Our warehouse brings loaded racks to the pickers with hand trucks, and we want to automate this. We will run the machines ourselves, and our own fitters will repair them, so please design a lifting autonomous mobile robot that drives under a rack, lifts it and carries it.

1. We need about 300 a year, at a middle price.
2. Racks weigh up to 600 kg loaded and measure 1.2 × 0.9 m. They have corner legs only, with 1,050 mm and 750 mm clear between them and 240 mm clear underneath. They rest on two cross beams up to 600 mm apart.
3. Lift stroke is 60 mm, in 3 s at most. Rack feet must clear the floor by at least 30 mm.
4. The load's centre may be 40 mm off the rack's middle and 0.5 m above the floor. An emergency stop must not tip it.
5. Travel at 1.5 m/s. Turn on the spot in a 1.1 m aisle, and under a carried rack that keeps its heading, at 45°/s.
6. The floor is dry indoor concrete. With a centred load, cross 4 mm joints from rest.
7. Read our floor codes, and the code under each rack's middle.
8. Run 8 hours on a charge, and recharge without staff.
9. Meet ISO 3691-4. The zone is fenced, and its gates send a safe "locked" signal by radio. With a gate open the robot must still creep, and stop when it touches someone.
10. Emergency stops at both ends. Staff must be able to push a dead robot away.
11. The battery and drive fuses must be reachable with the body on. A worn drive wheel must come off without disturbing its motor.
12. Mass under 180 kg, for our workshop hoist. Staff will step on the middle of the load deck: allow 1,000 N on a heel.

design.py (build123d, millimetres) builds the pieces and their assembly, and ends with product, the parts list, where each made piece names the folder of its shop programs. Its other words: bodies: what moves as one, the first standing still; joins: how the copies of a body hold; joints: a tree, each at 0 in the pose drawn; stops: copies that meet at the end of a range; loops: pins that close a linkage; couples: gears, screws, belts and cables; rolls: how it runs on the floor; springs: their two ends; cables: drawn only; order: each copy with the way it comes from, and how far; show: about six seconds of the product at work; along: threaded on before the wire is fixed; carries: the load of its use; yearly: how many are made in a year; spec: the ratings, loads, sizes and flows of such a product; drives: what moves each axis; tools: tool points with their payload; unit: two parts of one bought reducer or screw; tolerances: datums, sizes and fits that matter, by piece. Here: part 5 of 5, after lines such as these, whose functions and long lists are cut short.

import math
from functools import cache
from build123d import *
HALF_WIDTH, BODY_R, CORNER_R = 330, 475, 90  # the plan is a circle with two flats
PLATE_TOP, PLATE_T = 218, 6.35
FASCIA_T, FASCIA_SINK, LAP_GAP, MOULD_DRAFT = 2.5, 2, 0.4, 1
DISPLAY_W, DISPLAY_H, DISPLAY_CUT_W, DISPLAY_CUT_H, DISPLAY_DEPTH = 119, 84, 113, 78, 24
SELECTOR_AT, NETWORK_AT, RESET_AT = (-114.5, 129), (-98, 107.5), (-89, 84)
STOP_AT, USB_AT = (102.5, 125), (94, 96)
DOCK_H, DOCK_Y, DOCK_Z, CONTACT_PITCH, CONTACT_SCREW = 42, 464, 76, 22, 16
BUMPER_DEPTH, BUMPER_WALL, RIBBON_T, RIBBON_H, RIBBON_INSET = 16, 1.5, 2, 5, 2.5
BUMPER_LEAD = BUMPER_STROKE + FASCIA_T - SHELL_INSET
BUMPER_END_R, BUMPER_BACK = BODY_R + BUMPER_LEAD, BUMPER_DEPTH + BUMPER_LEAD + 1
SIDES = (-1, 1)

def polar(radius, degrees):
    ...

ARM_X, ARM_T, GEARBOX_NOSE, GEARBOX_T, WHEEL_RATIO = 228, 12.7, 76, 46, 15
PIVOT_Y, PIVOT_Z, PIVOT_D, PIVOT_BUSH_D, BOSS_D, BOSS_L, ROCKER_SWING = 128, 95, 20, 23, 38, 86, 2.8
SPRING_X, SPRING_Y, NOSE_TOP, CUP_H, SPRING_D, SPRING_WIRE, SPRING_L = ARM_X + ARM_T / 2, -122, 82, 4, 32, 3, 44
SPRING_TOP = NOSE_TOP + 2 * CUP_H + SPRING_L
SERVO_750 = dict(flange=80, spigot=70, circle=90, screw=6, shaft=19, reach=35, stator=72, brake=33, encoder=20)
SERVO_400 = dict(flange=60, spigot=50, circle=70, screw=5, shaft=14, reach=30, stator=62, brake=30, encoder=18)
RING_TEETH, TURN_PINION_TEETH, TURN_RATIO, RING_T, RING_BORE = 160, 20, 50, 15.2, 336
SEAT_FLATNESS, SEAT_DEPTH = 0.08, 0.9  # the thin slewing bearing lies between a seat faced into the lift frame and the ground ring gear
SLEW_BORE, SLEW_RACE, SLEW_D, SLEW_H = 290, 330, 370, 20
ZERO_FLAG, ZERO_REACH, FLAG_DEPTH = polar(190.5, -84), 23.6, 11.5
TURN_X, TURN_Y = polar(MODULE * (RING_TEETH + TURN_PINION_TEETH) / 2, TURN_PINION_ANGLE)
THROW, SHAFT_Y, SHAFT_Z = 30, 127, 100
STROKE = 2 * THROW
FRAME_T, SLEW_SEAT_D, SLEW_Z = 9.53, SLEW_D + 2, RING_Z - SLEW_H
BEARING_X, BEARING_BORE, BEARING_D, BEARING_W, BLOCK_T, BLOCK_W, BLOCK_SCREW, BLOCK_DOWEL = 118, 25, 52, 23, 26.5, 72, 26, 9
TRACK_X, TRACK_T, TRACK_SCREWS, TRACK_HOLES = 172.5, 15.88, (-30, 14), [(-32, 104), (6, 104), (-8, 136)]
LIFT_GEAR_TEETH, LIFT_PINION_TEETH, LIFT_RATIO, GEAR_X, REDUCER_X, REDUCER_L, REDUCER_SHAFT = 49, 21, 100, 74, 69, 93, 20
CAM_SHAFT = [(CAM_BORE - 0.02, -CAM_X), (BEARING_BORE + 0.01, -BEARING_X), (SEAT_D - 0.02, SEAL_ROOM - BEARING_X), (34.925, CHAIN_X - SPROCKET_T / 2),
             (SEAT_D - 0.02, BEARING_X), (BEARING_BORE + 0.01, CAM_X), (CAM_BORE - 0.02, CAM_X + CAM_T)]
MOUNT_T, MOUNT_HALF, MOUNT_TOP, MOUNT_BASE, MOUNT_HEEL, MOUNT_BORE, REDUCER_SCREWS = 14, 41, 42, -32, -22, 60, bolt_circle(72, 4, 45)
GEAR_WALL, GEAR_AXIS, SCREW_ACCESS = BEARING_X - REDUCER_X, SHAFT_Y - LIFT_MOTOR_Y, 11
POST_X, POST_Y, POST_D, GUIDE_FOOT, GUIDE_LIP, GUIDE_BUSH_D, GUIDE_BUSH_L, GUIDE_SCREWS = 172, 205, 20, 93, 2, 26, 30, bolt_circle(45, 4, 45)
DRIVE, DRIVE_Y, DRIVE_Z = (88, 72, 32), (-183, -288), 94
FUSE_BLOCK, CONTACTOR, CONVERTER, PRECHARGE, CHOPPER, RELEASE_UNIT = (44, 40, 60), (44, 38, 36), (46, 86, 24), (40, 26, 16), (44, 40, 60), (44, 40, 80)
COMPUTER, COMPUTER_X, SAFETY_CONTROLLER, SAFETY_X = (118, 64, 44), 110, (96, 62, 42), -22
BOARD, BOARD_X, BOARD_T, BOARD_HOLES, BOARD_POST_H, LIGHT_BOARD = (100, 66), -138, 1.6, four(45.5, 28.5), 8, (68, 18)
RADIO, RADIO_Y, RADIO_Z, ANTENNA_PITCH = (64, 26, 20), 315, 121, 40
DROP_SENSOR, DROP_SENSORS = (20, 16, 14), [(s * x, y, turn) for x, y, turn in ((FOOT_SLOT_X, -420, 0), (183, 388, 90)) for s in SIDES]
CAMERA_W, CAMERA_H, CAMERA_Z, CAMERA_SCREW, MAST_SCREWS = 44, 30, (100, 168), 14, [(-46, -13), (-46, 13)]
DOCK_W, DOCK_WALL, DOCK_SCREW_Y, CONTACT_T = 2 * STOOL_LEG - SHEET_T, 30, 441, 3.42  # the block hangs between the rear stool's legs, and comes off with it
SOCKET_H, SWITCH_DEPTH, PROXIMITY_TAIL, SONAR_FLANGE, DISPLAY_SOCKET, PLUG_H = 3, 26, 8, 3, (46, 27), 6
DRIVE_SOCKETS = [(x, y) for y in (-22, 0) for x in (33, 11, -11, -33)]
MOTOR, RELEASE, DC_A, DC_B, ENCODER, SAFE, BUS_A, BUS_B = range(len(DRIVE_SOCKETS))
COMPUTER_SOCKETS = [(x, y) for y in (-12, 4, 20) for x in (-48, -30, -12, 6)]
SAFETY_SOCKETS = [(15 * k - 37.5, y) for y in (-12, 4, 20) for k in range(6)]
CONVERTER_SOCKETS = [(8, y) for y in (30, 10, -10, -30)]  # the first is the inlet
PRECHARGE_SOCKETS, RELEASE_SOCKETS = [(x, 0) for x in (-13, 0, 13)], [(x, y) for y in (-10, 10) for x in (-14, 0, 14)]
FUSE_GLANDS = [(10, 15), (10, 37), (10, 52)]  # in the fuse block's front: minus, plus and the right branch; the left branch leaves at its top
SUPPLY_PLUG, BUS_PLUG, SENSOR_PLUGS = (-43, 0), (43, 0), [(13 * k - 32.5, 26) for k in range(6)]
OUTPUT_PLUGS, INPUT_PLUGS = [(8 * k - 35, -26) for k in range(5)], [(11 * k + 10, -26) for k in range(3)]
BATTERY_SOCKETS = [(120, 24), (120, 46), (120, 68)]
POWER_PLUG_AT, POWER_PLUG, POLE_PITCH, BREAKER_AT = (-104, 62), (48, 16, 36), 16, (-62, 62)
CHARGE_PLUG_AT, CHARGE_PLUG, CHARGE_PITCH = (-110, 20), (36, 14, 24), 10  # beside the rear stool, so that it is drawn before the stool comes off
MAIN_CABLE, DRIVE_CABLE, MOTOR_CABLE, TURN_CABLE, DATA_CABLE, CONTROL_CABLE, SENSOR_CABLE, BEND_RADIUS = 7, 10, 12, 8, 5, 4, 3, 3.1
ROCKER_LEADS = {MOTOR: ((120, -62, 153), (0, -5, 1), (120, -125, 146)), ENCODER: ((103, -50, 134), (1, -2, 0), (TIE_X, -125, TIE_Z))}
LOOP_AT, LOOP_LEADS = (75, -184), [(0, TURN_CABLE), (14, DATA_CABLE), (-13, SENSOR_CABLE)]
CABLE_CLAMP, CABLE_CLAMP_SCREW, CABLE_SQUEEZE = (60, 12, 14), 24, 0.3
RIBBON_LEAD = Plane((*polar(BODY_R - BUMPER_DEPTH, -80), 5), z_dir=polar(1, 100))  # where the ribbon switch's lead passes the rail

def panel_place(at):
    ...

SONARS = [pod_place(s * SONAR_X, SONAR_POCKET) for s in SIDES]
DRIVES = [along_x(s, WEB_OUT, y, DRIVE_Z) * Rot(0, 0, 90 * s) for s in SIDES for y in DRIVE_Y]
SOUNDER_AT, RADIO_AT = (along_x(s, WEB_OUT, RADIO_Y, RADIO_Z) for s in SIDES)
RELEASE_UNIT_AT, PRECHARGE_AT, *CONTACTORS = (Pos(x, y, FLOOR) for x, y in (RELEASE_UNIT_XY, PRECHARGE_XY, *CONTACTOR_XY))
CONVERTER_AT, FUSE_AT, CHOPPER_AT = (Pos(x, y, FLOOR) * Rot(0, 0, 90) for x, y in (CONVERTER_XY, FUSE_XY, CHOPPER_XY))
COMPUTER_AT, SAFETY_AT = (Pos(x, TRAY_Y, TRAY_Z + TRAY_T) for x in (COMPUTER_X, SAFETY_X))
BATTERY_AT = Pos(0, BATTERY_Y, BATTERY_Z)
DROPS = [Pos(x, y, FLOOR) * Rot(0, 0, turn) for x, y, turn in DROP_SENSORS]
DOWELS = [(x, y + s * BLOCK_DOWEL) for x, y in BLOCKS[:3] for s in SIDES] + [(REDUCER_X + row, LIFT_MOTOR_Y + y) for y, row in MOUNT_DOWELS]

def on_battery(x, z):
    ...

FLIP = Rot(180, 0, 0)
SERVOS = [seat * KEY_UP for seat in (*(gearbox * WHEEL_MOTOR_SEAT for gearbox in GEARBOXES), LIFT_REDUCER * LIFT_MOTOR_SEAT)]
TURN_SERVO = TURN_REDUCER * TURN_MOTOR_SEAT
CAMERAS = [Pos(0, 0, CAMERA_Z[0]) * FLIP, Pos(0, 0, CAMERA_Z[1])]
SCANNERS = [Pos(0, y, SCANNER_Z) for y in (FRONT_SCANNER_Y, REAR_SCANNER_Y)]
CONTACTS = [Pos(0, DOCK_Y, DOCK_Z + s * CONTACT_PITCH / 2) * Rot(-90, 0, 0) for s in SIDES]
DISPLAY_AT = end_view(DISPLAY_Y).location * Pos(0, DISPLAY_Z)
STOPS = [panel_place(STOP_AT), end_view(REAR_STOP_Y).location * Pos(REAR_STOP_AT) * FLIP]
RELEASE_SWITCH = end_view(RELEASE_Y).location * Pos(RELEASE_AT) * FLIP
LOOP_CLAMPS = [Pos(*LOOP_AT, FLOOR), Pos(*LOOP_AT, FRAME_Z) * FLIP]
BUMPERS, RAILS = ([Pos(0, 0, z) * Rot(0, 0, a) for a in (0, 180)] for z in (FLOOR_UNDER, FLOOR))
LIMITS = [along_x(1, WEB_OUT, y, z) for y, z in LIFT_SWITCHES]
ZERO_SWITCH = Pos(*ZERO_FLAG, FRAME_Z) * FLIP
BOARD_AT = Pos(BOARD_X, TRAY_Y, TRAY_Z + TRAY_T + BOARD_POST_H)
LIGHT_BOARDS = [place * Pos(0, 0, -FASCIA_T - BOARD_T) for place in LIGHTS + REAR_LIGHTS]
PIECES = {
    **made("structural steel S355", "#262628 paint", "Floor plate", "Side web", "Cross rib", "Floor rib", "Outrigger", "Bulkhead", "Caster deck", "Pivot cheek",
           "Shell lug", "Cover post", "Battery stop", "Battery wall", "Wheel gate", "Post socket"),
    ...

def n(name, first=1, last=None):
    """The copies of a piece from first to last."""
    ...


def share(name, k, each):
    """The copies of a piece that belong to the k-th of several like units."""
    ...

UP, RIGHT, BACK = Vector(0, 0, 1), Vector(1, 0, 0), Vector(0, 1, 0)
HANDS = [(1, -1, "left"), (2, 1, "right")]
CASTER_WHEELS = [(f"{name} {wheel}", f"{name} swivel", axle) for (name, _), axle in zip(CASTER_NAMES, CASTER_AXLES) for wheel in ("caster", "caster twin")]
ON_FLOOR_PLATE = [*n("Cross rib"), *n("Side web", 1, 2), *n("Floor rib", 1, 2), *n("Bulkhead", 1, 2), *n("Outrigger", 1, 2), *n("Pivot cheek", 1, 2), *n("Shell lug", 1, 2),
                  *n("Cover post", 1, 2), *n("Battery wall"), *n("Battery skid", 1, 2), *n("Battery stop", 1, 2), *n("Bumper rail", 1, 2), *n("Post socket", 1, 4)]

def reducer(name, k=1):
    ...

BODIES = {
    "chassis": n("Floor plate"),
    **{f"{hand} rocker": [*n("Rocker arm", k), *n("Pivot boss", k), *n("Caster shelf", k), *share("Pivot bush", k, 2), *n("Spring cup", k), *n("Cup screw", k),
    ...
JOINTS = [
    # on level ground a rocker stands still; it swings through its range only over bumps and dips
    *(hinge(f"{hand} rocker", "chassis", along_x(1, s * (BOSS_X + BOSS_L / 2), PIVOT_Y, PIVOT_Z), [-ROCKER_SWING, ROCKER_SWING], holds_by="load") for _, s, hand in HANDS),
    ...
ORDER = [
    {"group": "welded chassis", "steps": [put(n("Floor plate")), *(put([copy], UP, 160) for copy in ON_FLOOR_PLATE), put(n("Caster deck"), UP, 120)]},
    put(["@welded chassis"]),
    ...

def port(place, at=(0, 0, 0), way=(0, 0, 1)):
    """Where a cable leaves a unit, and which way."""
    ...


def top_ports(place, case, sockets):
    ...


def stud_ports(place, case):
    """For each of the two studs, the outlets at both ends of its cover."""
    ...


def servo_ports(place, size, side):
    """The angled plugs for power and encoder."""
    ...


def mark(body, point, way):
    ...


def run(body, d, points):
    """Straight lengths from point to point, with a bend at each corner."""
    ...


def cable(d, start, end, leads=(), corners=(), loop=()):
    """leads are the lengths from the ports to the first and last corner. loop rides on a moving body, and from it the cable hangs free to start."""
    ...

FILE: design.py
def wheel_lead(k, lead, d, leads, corners=()):
    """A wheel motor's lead to its drive, with a bow that is slack enough for the rocker's whole swing."""
    _, side, hand = HANDS[k - 1]
    plug = servo_ports(SERVOS[k - 1], SERVO_750, side)[lead]
    bow, way, tie = (Vector(side * x, y, z) for x, y, z in ROCKER_LEADS[lead])
    loop = [mark(f"{hand} rocker", plug.position, plug.direction), mark(f"{hand} rocker", bow, way.normalized())]
    return cable(d, Axis(tie, -BACK), (LEFT_DRIVE, RIGHT_DRIVE)[k - 1][lead], leads, corners, loop)


def lift_lead(k, plug, approach, end, leads, corners=()):
    """A lead from the lift frame: through the upper clamp, round the rolling loop, and through the lower clamp."""
    x, d = LOOP_LEADS[k]
    low, high = ((clamp * Pos(x, 0, d / 2)).position for clamp in LOOP_CLAMPS)
    radius, leg = (high.Z - low.Z) / 2, BACK * (CABLE_CLAMP[1] / 2 + math.pi * STROKE / 4)  # the legs feed the loop as it opens
    centre = (low + high) / 2 + leg
    approach = approach or [(plug.position.X, plug.position.Y, high.Z)]
    square_on = [high - BACK * 13] if x else []
    loop = run("lift frame", d, [plug.position, *map(Vector, approach), *square_on, high])
    loop += [mark("lift frame" if a >= 0 else "chassis", centre + Vector(0, *polar(radius, a)), (0, *polar(1, a - 90))) for a in (90, 45, -45, -90)]
    return cable(d, Axis(low, -BACK), end, leads, corners, loop)


CONTROL_FEED, WAKE, BATTERY_BUS = (port(BATTERY_AT * on_battery(*socket), (0, SOCKET_H, 0), BACK) for socket in BATTERY_SOCKETS)
MINUS, PLUS = (port(BATTERY_AT * on_battery(*POWER_PLUG_AT), (-POWER_PLUG[0] / 2, POWER_PLUG[1] / 2, s * POLE_PITCH / 2), -RIGHT) for s in SIDES)
CHARGE = [port(BATTERY_AT * on_battery(*CHARGE_PLUG_AT), (CHARGE_PLUG[0] / 2, CHARGE_PLUG[1] / 2, s * CHARGE_PITCH / 2), RIGHT) for s in SIDES]
DOCK = [port(contact, (s * CONTACT_SCREW, 0, CONTACT_T - 40), (0, 0, -1)) for contact, s in zip(CONTACTS, SIDES)]

(K1_IN, K1_OUT), (K2_IN, K2_OUT) = (stud_ports(place, CONTACTOR) for place in CONTACTORS)
FUSE_MINUS, FUSE_PLUS, RIGHT_BRANCH = (port(FUSE_AT, (-FUSE_BLOCK[0] / 2 - SOCKET_H, y, z), (-1, 0, 0)) for y, z in FUSE_GLANDS)
LEFT_BRANCH = port(FUSE_AT, (0, 0, FUSE_BLOCK[2] + SOCKET_H))
RAIL_24, PRECHARGER = top_ports(CONVERTER_AT, CONVERTER, CONVERTER_SOCKETS), top_ports(PRECHARGE_AT, PRECHARGE, PRECHARGE_SOCKETS)
COILS = [port(place, (0, 0, CONTACTOR[2] + SOCKET_H)) for place in CONTACTORS]
DUMP, RELEASER = port(CHOPPER_AT, (0, 0, CHOPPER[2] + SOCKET_H)), top_ports(RELEASE_UNIT_AT, RELEASE_UNIT, RELEASE_SOCKETS)
LEFT_DRIVE, LIFT_DRIVE, RIGHT_DRIVE, TURN_DRIVE = (top_ports(place, DRIVE, DRIVE_SOCKETS) for place in DRIVES)
LIFT_MOTOR, TURN_MOTOR = servo_ports(SERVOS[2], SERVO_750, 1), servo_ports(TURN_SERVO, SERVO_400, -1)
PC, SAFETY = top_ports(COMPUTER_AT, COMPUTER, COMPUTER_SOCKETS), top_ports(SAFETY_AT, SAFETY_CONTROLLER, SAFETY_SOCKETS)
J = {k: port(BOARD_AT, (x, y, BOARD_T + PLUG_H)) for k, (x, y) in enumerate([SUPPLY_PLUG, BUS_PLUG, *SENSOR_PLUGS, *OUTPUT_PLUGS, *INPUT_PLUGS], 1)}
ON_OFF, NETWORK, RESET, USB, FREE_WHEEL, *STOP_PORTS = (
    port(place * FLIP, (0, 0, SWITCH_DEPTH)) for place in [*map(panel_place, (SELECTOR_AT, NETWORK_AT, RESET_AT, USB_AT)), RELEASE_SWITCH, *STOPS])
THIRD_CONTACTS = [port(place * FLIP, (0, 4.5, SWITCH_DEPTH)) for place in STOPS]
SCREEN = port(DISPLAY_AT, (*DISPLAY_SOCKET, -DISPLAY_DEPTH - SOCKET_H), (0, 0, -1))
WIFI, HORN = (port(place, (0, 0, RADIO[2] + SOCKET_H)) for place in (RADIO_AT, SOUNDER_AT))
SCANNER_PORTS = [port(place, (25 + SOCKET_H, 0, 20), (1, 0, 0)) for place in SCANNERS]
CAMERA_PORTS = [port(place, (0, -CAMERA_W / 2 - SOCKET_H, 0), (0, -1, 0)) for place in CAMERAS]
DROP_PORTS = [port(place, (0, 0, DROP_SENSOR[2] + SOCKET_H)) for place in DROPS]
SONAR_PORTS = [port(place * FLIP, (0, 0, FASCIA_T + 12)) for place in SONARS]
LIGHT_PORTS = [port(place * FLIP, (0, 0, 3.6)) for place in LIGHT_BOARDS]
PROXIMITY_PORTS = [port(place, (0, 0, PROXIMITY_TAIL)) for place in (*LIMITS, ZERO_SWITCH)]
EDGE_PORTS = [port(rail * RIBBON_LEAD.location, (0, 0, RIBBON_INSET + RIBBON_T - BUMPER_DEPTH - BUMPER_LEAD)) for rail in RAILS]

# Rails
#   48 V drive: battery, 50 A steady and 120 A for 10 s, through its 63 A breaker and plug; the plus through two contactors in series; 10 mm2 a pole to the
#     fuse block, and from a slow 35 A fuse 2 x 4 mm2 to each side. Both wheels take 33 A at rated torque and full speed. Each wheel drive's input is
#     limited to 50 A, so the pack gives 113 A at most with turntable and controls; the lift runs only while the wheels stand.
#   48 V control: battery, its 10 A fuse, converter. 24 V: converter, 6.25 A, to safety controller, computer and interface board (1.1 A fuse). 3.3 V: on that board, 0.5 A.
#   Charge: dock contacts to the battery's switched port, 20 A, 6 mm2 a pole. The rotary switch wakes the battery's own main switch.
# Drives, 20 A steady and 60 A peak each: left wheel, lift, right wheel and turntable on Servo drive-1 to -4.
#   A 750 W motor's cable has 4 x 2.5 mm2 (19 A rated, 57 A peak) and the brake's pair; the turn motor's has 4 x 1 mm2 (10 A) and the pair.
#   An encoder cable has its supply and data pairs. The leads to the rockers and the lift frame are made for constant flexing.
# Stop circuit: both stop buttons, both scanners, both bumper switches and the reset button go to the safety controller. A cable from it to each drive's
#   SAFE socket carries 24 V for logic and encoder, the stop request, two STO channels, and the encoder's signal back, by which it watches speed and picks the fields.
#   A scanner's stop: the drives ramp down on their motors, then come STO and the brakes, at standstill; the contactors stay shut.
#   A button's or bumper's stop, or a ramp that is not kept: the same, and both contactors open; their mirror contacts return in the coil leads.
#   Reset: Contactor-1 closes, the precharge relay bridges Contactor-2 with 22 ohm for 0.5 s (2.2 A), then that closes. The chopper takes what a full pack cannot.
#   Speed limits: the scanners keep the robot from collisions, but are not relied on to protect people. Full speed is for a fenced zone with locked gates
#   (ISO 3691-4, confined zone): the safety controller allows it only while the fence's two-channel "gates locked" telegram reaches it by radio and computer.
#   Without it (a gate open, outside the fence, 100 ms of silence), and with the fields muted under a rack or at the dock, it holds every point of the bumper to 0.1 m/s.
#   The ribbon closes in 1 mm; the laden robot then runs 3 mm in 30 ms and brakes in 3 more: 7 mm of the bumper's 10.
# Brake release: the key switch on the far-end cover springs back to off. While it is held, it feeds both wheel brakes, 24 V and 1 A, from the release unit's own
#   reserve through diodes at the drives' RELEASE sockets, also with the battery flat. That current passes the third contacts of both stop buttons in series, so
#   letting go of the key or pressing either button brings the brakes in. The unit is charged through the safety controller, which holds STO while the key is held.
# Computer: code cameras, display, radio, network and USB ports, each with supply and data in one cable; CAN to the drives, the battery and the interface board.
# Interface board: J3 to J8 ultrasonic and drop sensors, J9 to J12 lights, J13 sounder, J14 and J15 lift down and up, J16 turntable zero.
#   These are JST PH, with one pin-out for each pin count; J1, the 24 V inlet, is JST XH, and J2, the computer's CAN, is JST ZH.
# The five leads to the far-end cover lie in service loops behind it: they are plugged in with the cover held 90 mm off.
# Each cable but the main, precharge and charge poles has its own return. None reaches the turning plate, and there is no fan.
CABLES = [
    # 48 V: battery, both contactors, fuse block, then the drives of each side
    cable(MAIN_CABLE, PLUS, K1_IN[0], (52, 45), [(-180, 260, 127), (-66, 233, 151), (-66, -110, 151), (-133, -210, 99)]),
    cable(MAIN_CABLE, MINUS, FUSE_MINUS, (51, 74), [(-184, 255, 121), (-80, 219, 165), (-75, 36, 151), (-75, -110, 151), (-159, -236, 59)]),
    cable(MAIN_CABLE, K1_OUT[0], K2_IN[0], (24, 24)),
    cable(MAIN_CABLE, K2_OUT[0], FUSE_PLUS, (35, 58), [(-171, -241, 53), (-256, -235, 66)]),
    cable(SENSOR_CABLE, K2_IN[1], PRECHARGER[0], (13, 15)),
    cable(SENSOR_CABLE, K2_OUT[1], PRECHARGER[2], (13, 15)),
    cable(DRIVE_CABLE, LEFT_BRANCH, LIFT_DRIVE[DC_B], (50, 39), [(-286, -236, 137)]),
    cable(DRIVE_CABLE, RIGHT_BRANCH, TURN_DRIVE[DC_A], (74, 34), [(-239, -227, 87), (-51, -240, 65), (208, -236, 89), (236, -247, 122), (264, -254, 171),
          (311, -271, 104)]),
    cable(DRIVE_CABLE, LIFT_DRIVE[DC_A], LEFT_DRIVE[DC_A], (48, 16), [(-285, -187, 100)]),
    cable(DRIVE_CABLE, TURN_DRIVE[DC_B], RIGHT_DRIVE[DC_A], (68, 52)),
    cable(DRIVE_CABLE, RIGHT_DRIVE[DC_B], DUMP, (59, 50), [(301, -185, 147)]),
    # charging and the on-off switch
    cable(DATA_CABLE, DOCK[0], CHARGE[0], (24, 24)),
    cable(DATA_CABLE, DOCK[1], CHARGE[1], (24, 24)),
    cable(SENSOR_CABLE, WAKE, ON_OFF, (24, 47), [(185, 392, 115), (188, 251, 137), (148, 237, 156), (-58, 237, 157), (-58, -112, 157), (-119, -190, 158),
          (-115, -278, 137)]),
    # 24 V
    cable(DATA_CABLE, CONTROL_FEED, RAIL_24[0], (38, 30), [(174, 416, 75), (179, 266, 120), (138, 238, 150), (-58, 239, 151), (-58, -116, 151), (-48, -119, 133),
          (-23, -152, 114), (2, -182, 77)]),
    cable(CONTROL_CABLE, RAIL_24[1], J[1], (24, 30), [(-107, -231, 83)]),
    cable(CONTROL_CABLE, RAIL_24[2], SAFETY[2], (19, 23), [(-4, -292, 89), (-9, -303, 169)]),
    cable(CONTROL_CABLE, RAIL_24[3], PC[10], (18, 23), [(18, -291, 92), (66, -339, 170)]),
    # motors with their brakes, and encoders
    wheel_lead(1, MOTOR, MOTOR_CABLE, (107, 52), [(-324, -233, 69)]),
    wheel_lead(1, ENCODER, DATA_CABLE, (22, 34), [(-171, -245, 84), (-291, -208, 59)]),
    wheel_lead(2, MOTOR, MOTOR_CABLE, (9, 48), [(150, -233, 120), (297, -238, 127)]),
    wheel_lead(2, ENCODER, DATA_CABLE, (14, 29), [(141, -230, 57), (230, -230, 57), (269, -175, 100)]),
    cable(MOTOR_CABLE, LIFT_MOTOR[MOTOR], LIFT_DRIVE[MOTOR], (20, 47), [(-86, 156, 153), (-86, -112, 153), (-152, -236, 109), (-228, -241, 71), (-253, -252, 158),
          (-329, -285, 112)]),
    cable(DATA_CABLE, LIFT_MOTOR[ENCODER], LIFT_DRIVE[ENCODER], (26, 32), [(-96, 165, 150), (-96, -111, 150), (-103, -172, 91), (-158, -220, 44), (-267, -263, 48)]),
    lift_lead(0, TURN_MOTOR[MOTOR], [], TURN_DRIVE[MOTOR], (31, 44), [(172, -236, 39), (281, -252, 88)]),
    lift_lead(1, TURN_MOTOR[ENCODER], [], TURN_DRIVE[ENCODER], (22, 31), [(268, -258, 108)]),
    # CAN
    cable(CONTROL_CABLE, PC[7], TURN_DRIVE[BUS_B], (31, 31), [(173, -284, 141), (196, -341, 109), (252, -320, 80)]),
    cable(CONTROL_CABLE, TURN_DRIVE[BUS_A], RIGHT_DRIVE[BUS_B], (23, 44), [(281, -244, 61)]),
    cable(CONTROL_CABLE, PC[8], LIFT_DRIVE[BUS_A], (24, 31), [(-56, -340, 171), (-243, -346, 102)]),
    cable(CONTROL_CABLE, LIFT_DRIVE[BUS_B], LEFT_DRIVE[BUS_B], (19, 45), [(-282, -270, 124)]),
    cable(SENSOR_CABLE, BATTERY_BUS, LEFT_DRIVE[BUS_A], (22, 22), [(175, 401, 138), (177, 248, 138), (138, 231, 157), (-52, 231, 158), (-52, -114, 158),
          (-80, -148, 151), (-174, -239, 115), (-234, -241, 112)]),
    cable(CONTROL_CABLE, PC[5], J[2], (23, 29), [(37, -335, 170)]),
    # stop circuit
    cable(CONTROL_CABLE, SAFETY[14], COILS[0], (35, 29), [(-124, -332, 139), (-111, -163, 90)]),
    cable(CONTROL_CABLE, SAFETY[15], COILS[1], (29, 25), [(8, -303, 161), (31, -290, 93)]),
    cable(SENSOR_CABLE, SAFETY[10], PRECHARGER[1], (23, 18), [(8, -301, 151), (15, -293, 96)]),
    cable(DATA_CABLE, SAFETY[12], LEFT_DRIVE[SAFE], (28, 25), [(-142, -282, 125), (-207, -229, 125), (-248, -221, 95)]),
    cable(DATA_CABLE, SAFETY[6], LIFT_DRIVE[SAFE], (42, 30), [(-285, -343, 76)]),
    cable(DATA_CABLE, SAFETY[16], RIGHT_DRIVE[SAFE], (34, 50), [(103, -298, 153), (140, -282, 140), (201, -238, 114), (277, -212, 104)]),
    cable(DATA_CABLE, SAFETY[17], TURN_DRIVE[SAFE], (29, 33), [(163, -283, 114), (194, -343, 105), (243, -345, 105)]),
    cable(CONTROL_CABLE, STOP_PORTS[0], SAFETY[5], (18, 28), [(48, -364, 130), (41, -328, 160)]),
    cable(CONTROL_CABLE, STOP_PORTS[1], SAFETY[8], (17, 33), [(104, 401, 82), (114, 446, 81), (162, 432, 81), (177, 411, 87), (184, 261, 123),
          (137, 227, 149), (-45, 227, 149), (-45, -112, 149), (-111, -163, 146), (-117, -301, 123)]),
    cable(SENSOR_CABLE, RESET, SAFETY[0], (15, 23), [(-80, -341, 154)]),
    cable(DATA_CABLE, SCANNER_PORTS[0], SAFETY[4], (35, 25), [(44, -353, 125), (26, -346, 180)]),
    cable(DATA_CABLE, SCANNER_PORTS[1], SAFETY[13], (34, 27), [(180, 396, 127), (184, 272, 125), (143, 233, 150), (-51, 233, 152), (-51, -112, 152),
          (-113, -170, 154), (-114, -295, 146), (-63, -310, 172)]),
    cable(SENSOR_CABLE, EDGE_PORTS[0], SAFETY[3], (48, 19), [(19, -334, 157)]),
    cable(SENSOR_CABLE, EDGE_PORTS[1], SAFETY[9], (35, 15), [(-174, 416, 39), (-175, 390, 54), (-174, 260, 108), (-72, 241, 155), (-66, -79, 159), (-66, -112, 159),
          (-112, -182, 162), (-114, -298, 162), (-39, -323, 171)]),
    cable(CONTROL_CABLE, SAFETY[11], PC[4], (23, 27)),
    # brake release
    cable(CONTROL_CABLE, FREE_WHEEL, RELEASER[5], (27, 31), [(-125, 445, 54), (-168, 430, 58), (-175, 400, 91), (-191, 242, 118)]),
    cable(CONTROL_CABLE, SAFETY[7], RELEASER[3], (32, 20), [(-108, -300, 155), (-173, -252, 112), (-231, -229, 133), (-249, -159, 181), (-249, 197, 181)]),
    cable(CONTROL_CABLE, RELEASER[0], LEFT_DRIVE[RELEASE], (18, 31), [(-278, 192, 163), (-254, 177, 181), (-254, -162, 181)]),
    cable(CONTROL_CABLE, RELEASER[1], RIGHT_DRIVE[RELEASE], (18, 32), [(-244, 193, 181), (-244, -158, 181), (-261, -224, 70), (-163, -245, 39), (234, -225, 55)]),
    cable(SENSOR_CABLE, THIRD_CONTACTS[0], RELEASER[2], (18, 13), [(16, -367, 107), (-205, -380, 104), (-230, -346, 112), (-246, -346, 112), (-239, -164, 181),
          (-239, 178, 181)]),
    cable(SENSOR_CABLE, THIRD_CONTACTS[1], RELEASER[4], (16, 20), [(54, 404, 78), (58, 432, 54), (82, 428, 50), (82, 402, 50), (-132, 402, 50),
          (-142, 401, 68), (-175, 401, 77), (-186, 271, 105), (-196, 234, 113), (-211, 234, 113), (-260, 239, 135)]),
    # computer
    cable(DATA_CABLE, CAMERA_PORTS[0], PC[9], (36, 33), [(10, 51, 131), (14, -113, 130), (33, -258, 89), (40, -295, 100), (50, -325, 170)]),
    cable(DATA_CABLE, CAMERA_PORTS[1], PC[11], (31, 39), [(193, -267, 140)]),
    cable(CONTROL_CABLE, SCREEN, PC[1], (65, 34), [(20, -343, 149)]),
    cable(CONTROL_CABLE, NETWORK, PC[0], (48, 16), [(-72, -310, 163)]),
    cable(CONTROL_CABLE, USB, PC[2], (18, 31), [(47, -362, 113), (49, -334, 151)]),
    cable(CONTROL_CABLE, WIFI, PC[6], (26, 31), [(243, 186, 179), (243, -230, 179), (230, -319, 149), (203, -339, 117), (185, -339, 117), (172, -285, 135)]),
    # interface board
    cable(SENSOR_CABLE, SONAR_PORTS[0], J[7], (5, 18)),
    cable(SENSOR_CABLE, SONAR_PORTS[1], J[8], (14, 17), [(30, -369, 136), (-70, -365, 138)]),
    cable(SENSOR_CABLE, DROP_PORTS[0], J[3], (14, 24), [(-140, -351, 134)]),
    cable(SENSOR_CABLE, DROP_PORTS[1], J[6], (15, 28), [(-23, -422, 138)]),
    cable(SENSOR_CABLE, DROP_PORTS[2], J[4], (15, 56), [(-191, 267, 127), (-96, 198, 157), (-96, -103, 157)]),
    cable(SENSOR_CABLE, DROP_PORTS[3], J[5], (16, 20), [(178, 267, 112), (140, 222, 149), (-40, 222, 149), (-40, -112, 149), (-112, -176, 135)]),
    cable(SENSOR_CABLE, LIGHT_PORTS[0], J[11], (7, 18)),
    cable(SENSOR_CABLE, LIGHT_PORTS[1], J[12], (9, 22), [(-36, -364, 147)]),
    cable(SENSOR_CABLE, LIGHT_PORTS[2], J[9], (18, 21), [(-76, 430, 140), (-76, 406, 141), (-175, 401, 125), (-186, 272, 130), (-103, 197, 160), (-78, -7, 161),
          (-78, -112, 161), (-155, -222, 150)]),
    cable(SENSOR_CABLE, LIGHT_PORTS[3], J[10], (19, 20), [(76, 430, 140), (76, 406, 141), (177, 401, 145), (181, 252, 134), (139, 218, 149), (-35, 218, 149),
          (-35, -112, 149), (-110, -176, 106)]),
    cable(SENSOR_CABLE, HORN, J[13], (19, 22), [(-235, 178, 181), (-235, -290, 181), (-218, -341, 118), (-177, -341, 118)]),
    cable(SENSOR_CABLE, PROXIMITY_PORTS[0], J[14], (25, 19), [(207, 98, 82), (207, 98, 125), (207, 186, 125), (229, 186, 134), (238, 180, 179), (238, -169, 178),
          (238, -325, 135), (205, -343, 113), (197, -343, 113), (166, -367, 107), (-82, -366, 134)]),
    cable(SENSOR_CABLE, PROXIMITY_PORTS[1], J[15], (16, 21), [(210, 141, 128), (210, 182, 128), (234, 190, 142), (234, 183, 179), (234, -162, 178),
          (242, -320, 130), (209, -347, 110), (201, -347, 110), (155, -373, 114), (15, -369, 117), (-65, -366, 118)]),
    lift_lead(2, PROXIMITY_PORTS[2], [(*ZERO_FLAG, 148), (48, -216, 150), (62, -212, 166)], J[16], (7, 21), [(3, -286, 71), (-95, -304, 123)]),
]

product = {
    "name": "Lifting autonomous mobile robot",
    "yearly": 300,
    "pieces": PIECES,
    "bodies": BODIES,
    "joins": [
        # MAG fillet welds, stitched along the webs and rails; the beads are not drawn
        *([copy, "Floor plate-1", "weld"] for copy in ON_FLOOR_PLATE),
        *([copy, f"Side web-{k}", "weld"] for k in (1, 2)
          for copy in ("Cross rib-1", "Floor rib-1", "Floor rib-2", "Bulkhead-1", "Bulkhead-2", "Caster deck-1", "Battery wall-1", f"Outrigger-{k}", f"Cover post-{k}")),
        *([f"Pivot cheek-{k}", copy, "weld"] for k in (1, 2)
          for copy in ("Cross rib-1", f"Outrigger-{k}")),
        *(["Caster deck-1", f"Bulkhead-{k}", "weld"] for k in (1, 2)),
        *([f"{name}-{k}", f"Rocker arm-{k}", "weld"] for k in (1, 2) for name in ("Pivot boss", "Caster shelf")),
        *([bush, f"Pivot boss-{k}", "press"] for k in (1, 2) for bush in share("Pivot bush", k, 2)),
        *([f"Guide bush-{k}", f"Guide housing-{k}", "press"] for k in range(1, 5)),
        *([dowel, "Floor plate-1", "press"] for dowel in n("Dowel", 1, len(DOWELS))),
        *([dowel, "Lift frame-1", "press"] for dowel in n("Slewing dowel", 1, 4)),
        *([f"Pivot circlip-{k}", f"Pivot pin-{k}", "snap"] for k in (1, 2)),
        *([f"Tyre-{k}", f"Wheel hub-{k}", "overmould"] for k in (1, 2)),
        # solvent cement, ABS to ABS
        *([block, "Shell-1", "glue"] for block in ("Left cheek block-1", "Right cheek block-1", *n("Fascia hanger", 1, 2))),
        # self-adhesive backs
        *([f"Lift buffer-{k}", seat, "glue"] for k, seat in enumerate(n("Guide post", 1, 4) + n("Stop washer", 1, 4), 1)),
        *([pad, "Fascia-1", "glue"] for pad in n("Clamp pad", 1, 2)),
        *([strip, "Cable trough-1", "glue"] for strip in n("Edge strip", 1, 2)),
        ["Camera window-1", "Centre guard-1", "glue"],
        # primer and contact adhesive
        *([f"{name}-{k}", f"{base}-{k}", "glue"] for k in (1, 2)
          for name, base in (("Lead sleeve", "Bumper rail"), ("Bumper foam", "Bumper rail"), ("Bumper switch", "Bumper foam"), ("Bumper", "Bumper foam"),
                             ("Side bumper", "Wheel gate"))),
    ],
    "joints": JOINTS,
    "stops": [
        *({"joint": f"{hand} rocker", "at": angle, "between": [f"Rocker arm-{k}", buffer]}
          for k, _, hand in HANDS for angle, buffer in zip((ROCKER_SWING, -ROCKER_SWING), n("Rocker buffer", k) + n("Rocker buffer", k + 2))),
        # the cams' dead centres end the stroke, and the buffers of all four posts stand just beyond
        {"joint": "lift", "at": 0, "between": ["Guide housing-1", "Lift buffer-1"]},
        {"joint": "lift", "at": STROKE, "between": ["Guide bush-1", "Lift buffer-5"]},
    ],
    "loops": [{"type": "slot", "between": ["lift frame", "lift cams"], "at": [TRACK_X + TRACK_T / 2, SHAFT_Y, SHAFT_Z - THROW], "axis": [1, 0, 0], "along": [0, 1, 0]}],
    "couples": [
        *({"follows": f"{hand} rotor", "drive": f"{hand} wheel", "ratio": WHEEL_RATIO, "between": reducer("Wheel gearbox", k)[1:], "unit": True} for k, _, hand in HANDS),
        {"follows": "front cams", "drive": "lift cams", "between": n("Sprocket", 1, 2), "belt": "Timing chain-1"},
        {"follows": "lift pinion", "drive": "lift cams", "ratio": -LIFT_GEAR_TEETH / LIFT_PINION_TEETH, "between": ["Lift pinion-1", "Lift gear-1"]},
        {"follows": "lift rotor", "drive": "lift pinion", "ratio": LIFT_RATIO, "between": reducer("Lift reducer")[1:], "unit": True},
        {"follows": "turn pinion", "drive": "turntable", "ratio": -RING_TEETH / TURN_PINION_TEETH, "between": ["Turn pinion-1", "Ring gear-1"]},
        {"follows": "turn rotor", "drive": "turn pinion", "ratio": TURN_RATIO, "between": reducer("Turn reducer")[1:], "unit": True},
    ],
    "springs": [{"copy": f"Rocker spring-{k}", "from": [f"{hand} rocker", [s * SPRING_X, SPRING_Y, NOSE_TOP + CUP_H]],
                 "to": ["chassis", [s * SPRING_X, SPRING_Y, SPRING_TOP - CUP_H]]} for k, s, hand in HANDS],
    "drives": [
        # 2.39 N m x 15 x 0.9; 1.5 m/s
        *({"joint": f"{hand} wheel", "by": [f"Servo stator-{k}", f"Servo rotor-{k}"], "rated": 32, "peak": 96, "speed": 1074, "brake": True} for k, _, hand in HANDS),
        # the reducer's 120 N m x 49 / 21 x 0.97; 60 mm in 2.5 s
        {"joint": "lift cams", "by": ["Servo stator-3", "Servo rotor-3"], "rated": 270, "peak": 430, "speed": 72, "brake": True},
        # 400:1 through the worm, with the motor's current limited; the slip clutch gives at 312 N m if the brake falls in on a turning load
        {"joint": "turntable", "by": ["Turn servo stator-1", "Turn servo rotor-1"], "rated": 150, "peak": 300, "speed": 45, "brake": True},
    ],
    "rolls": {"along": [0, -1, 0], "wheels": [*([f"{hand} wheel", f"Tyre-{k}"] for k, _, hand in HANDS),
                                              *([name, f"Caster wheel-{k}"] for k, (name, _, _) in enumerate(CASTER_WHEELS, 1))]},
    "tools": [{"on": "Top plate-1", "at": [0, 0, PLATE_TOP], "payload_kg": 600}],
    "carries": [{"on": ["Top plate-1"], "newtons": 5886}],  # spread over the plate, or on two cross beams up to 600 apart
    "tolerances": {
        "Bearing block": {"general": "ISO 2768-mK", "features": [{"at": [0, 0, BEARING_W / 2], "size": "H7"}]},
        "Cam shaft": {"general": "ISO 2768-mK", "features": [{"at": [CAM_SHAFT[1][0] / 2, 0, s * (BEARING_X + BEARING_W / 2)], "size": "js6"} for s in SIDES]},
        "Guide housing": {"general": "ISO 2768-mK", "features": [{"at": [0, 0, GUIDE_BUSH_L / 2], "size": "H7"}]},
        "Lift frame": {"general": "ISO 2768-mK", "datums": [[SLEW_RACE / 2, 0, FRAME_T - SEAT_DEPTH]],
                       "features": [{"at": [TURN_X, TURN_Y, FRAME_T / 2], "size": "H7"}, {"at": [-SLEW_RACE / 2, 0, FRAME_T - SEAT_DEPTH], "place": SEAT_FLATNESS / 2}]},
        "Ring gear": {"general": "ISO 2768-mK", "features": [{"at": [0, SLEW_D / 2, z], "place": SEAT_FLATNESS / 2} for z in (0, RING_T)]},
        "Lift motor mount": {"general": "ISO 2768-mK", "features": [{"at": [x, 0, z], "size": "H7"} for x, z in ((0, MOUNT_T / 2), (0, GEAR_WALL + 7), (GEAR_AXIS, GEAR_WALL + 7))]},
        "Pivot boss": {"general": "ISO 2768-mK", "features": [{"at": [0, 0, BOSS_L / 2], "size": "H7"}]},
    },
    "cables": CABLES,
    "order": ORDER,
    "show": [
        {"light": True, "seconds": 0.3},
        {"move": {"roll": 400}, "seconds": 1.2},
        {"move": {"lift cams": 180}, "seconds": 2.5},
        {"move": {"turntable": 90}, "seconds": 2},
        {"move": {"roll": 0, "turntable": 0}, "seconds": 2},
        {"move": {"lift cams": 0}, "seconds": 2.5},
    ],
    "spec": {"size": [2 * HALF_WIDTH, 2 * BUMPER_END_R, PLATE_TOP], "grams": 140000, "volts": 48, "watts": 125, "run_hours": 8,
             "loads": [{"on": "Camera window-1", "newtons": 1000, "way": [0, 0, -1]}],  # a heel in the plate's opening
             "work": [{"drive": "lift cams", "by": "motor", "out": "lift", "travel": STROKE, "newtons": 5886, "rated": 270000}]},
}
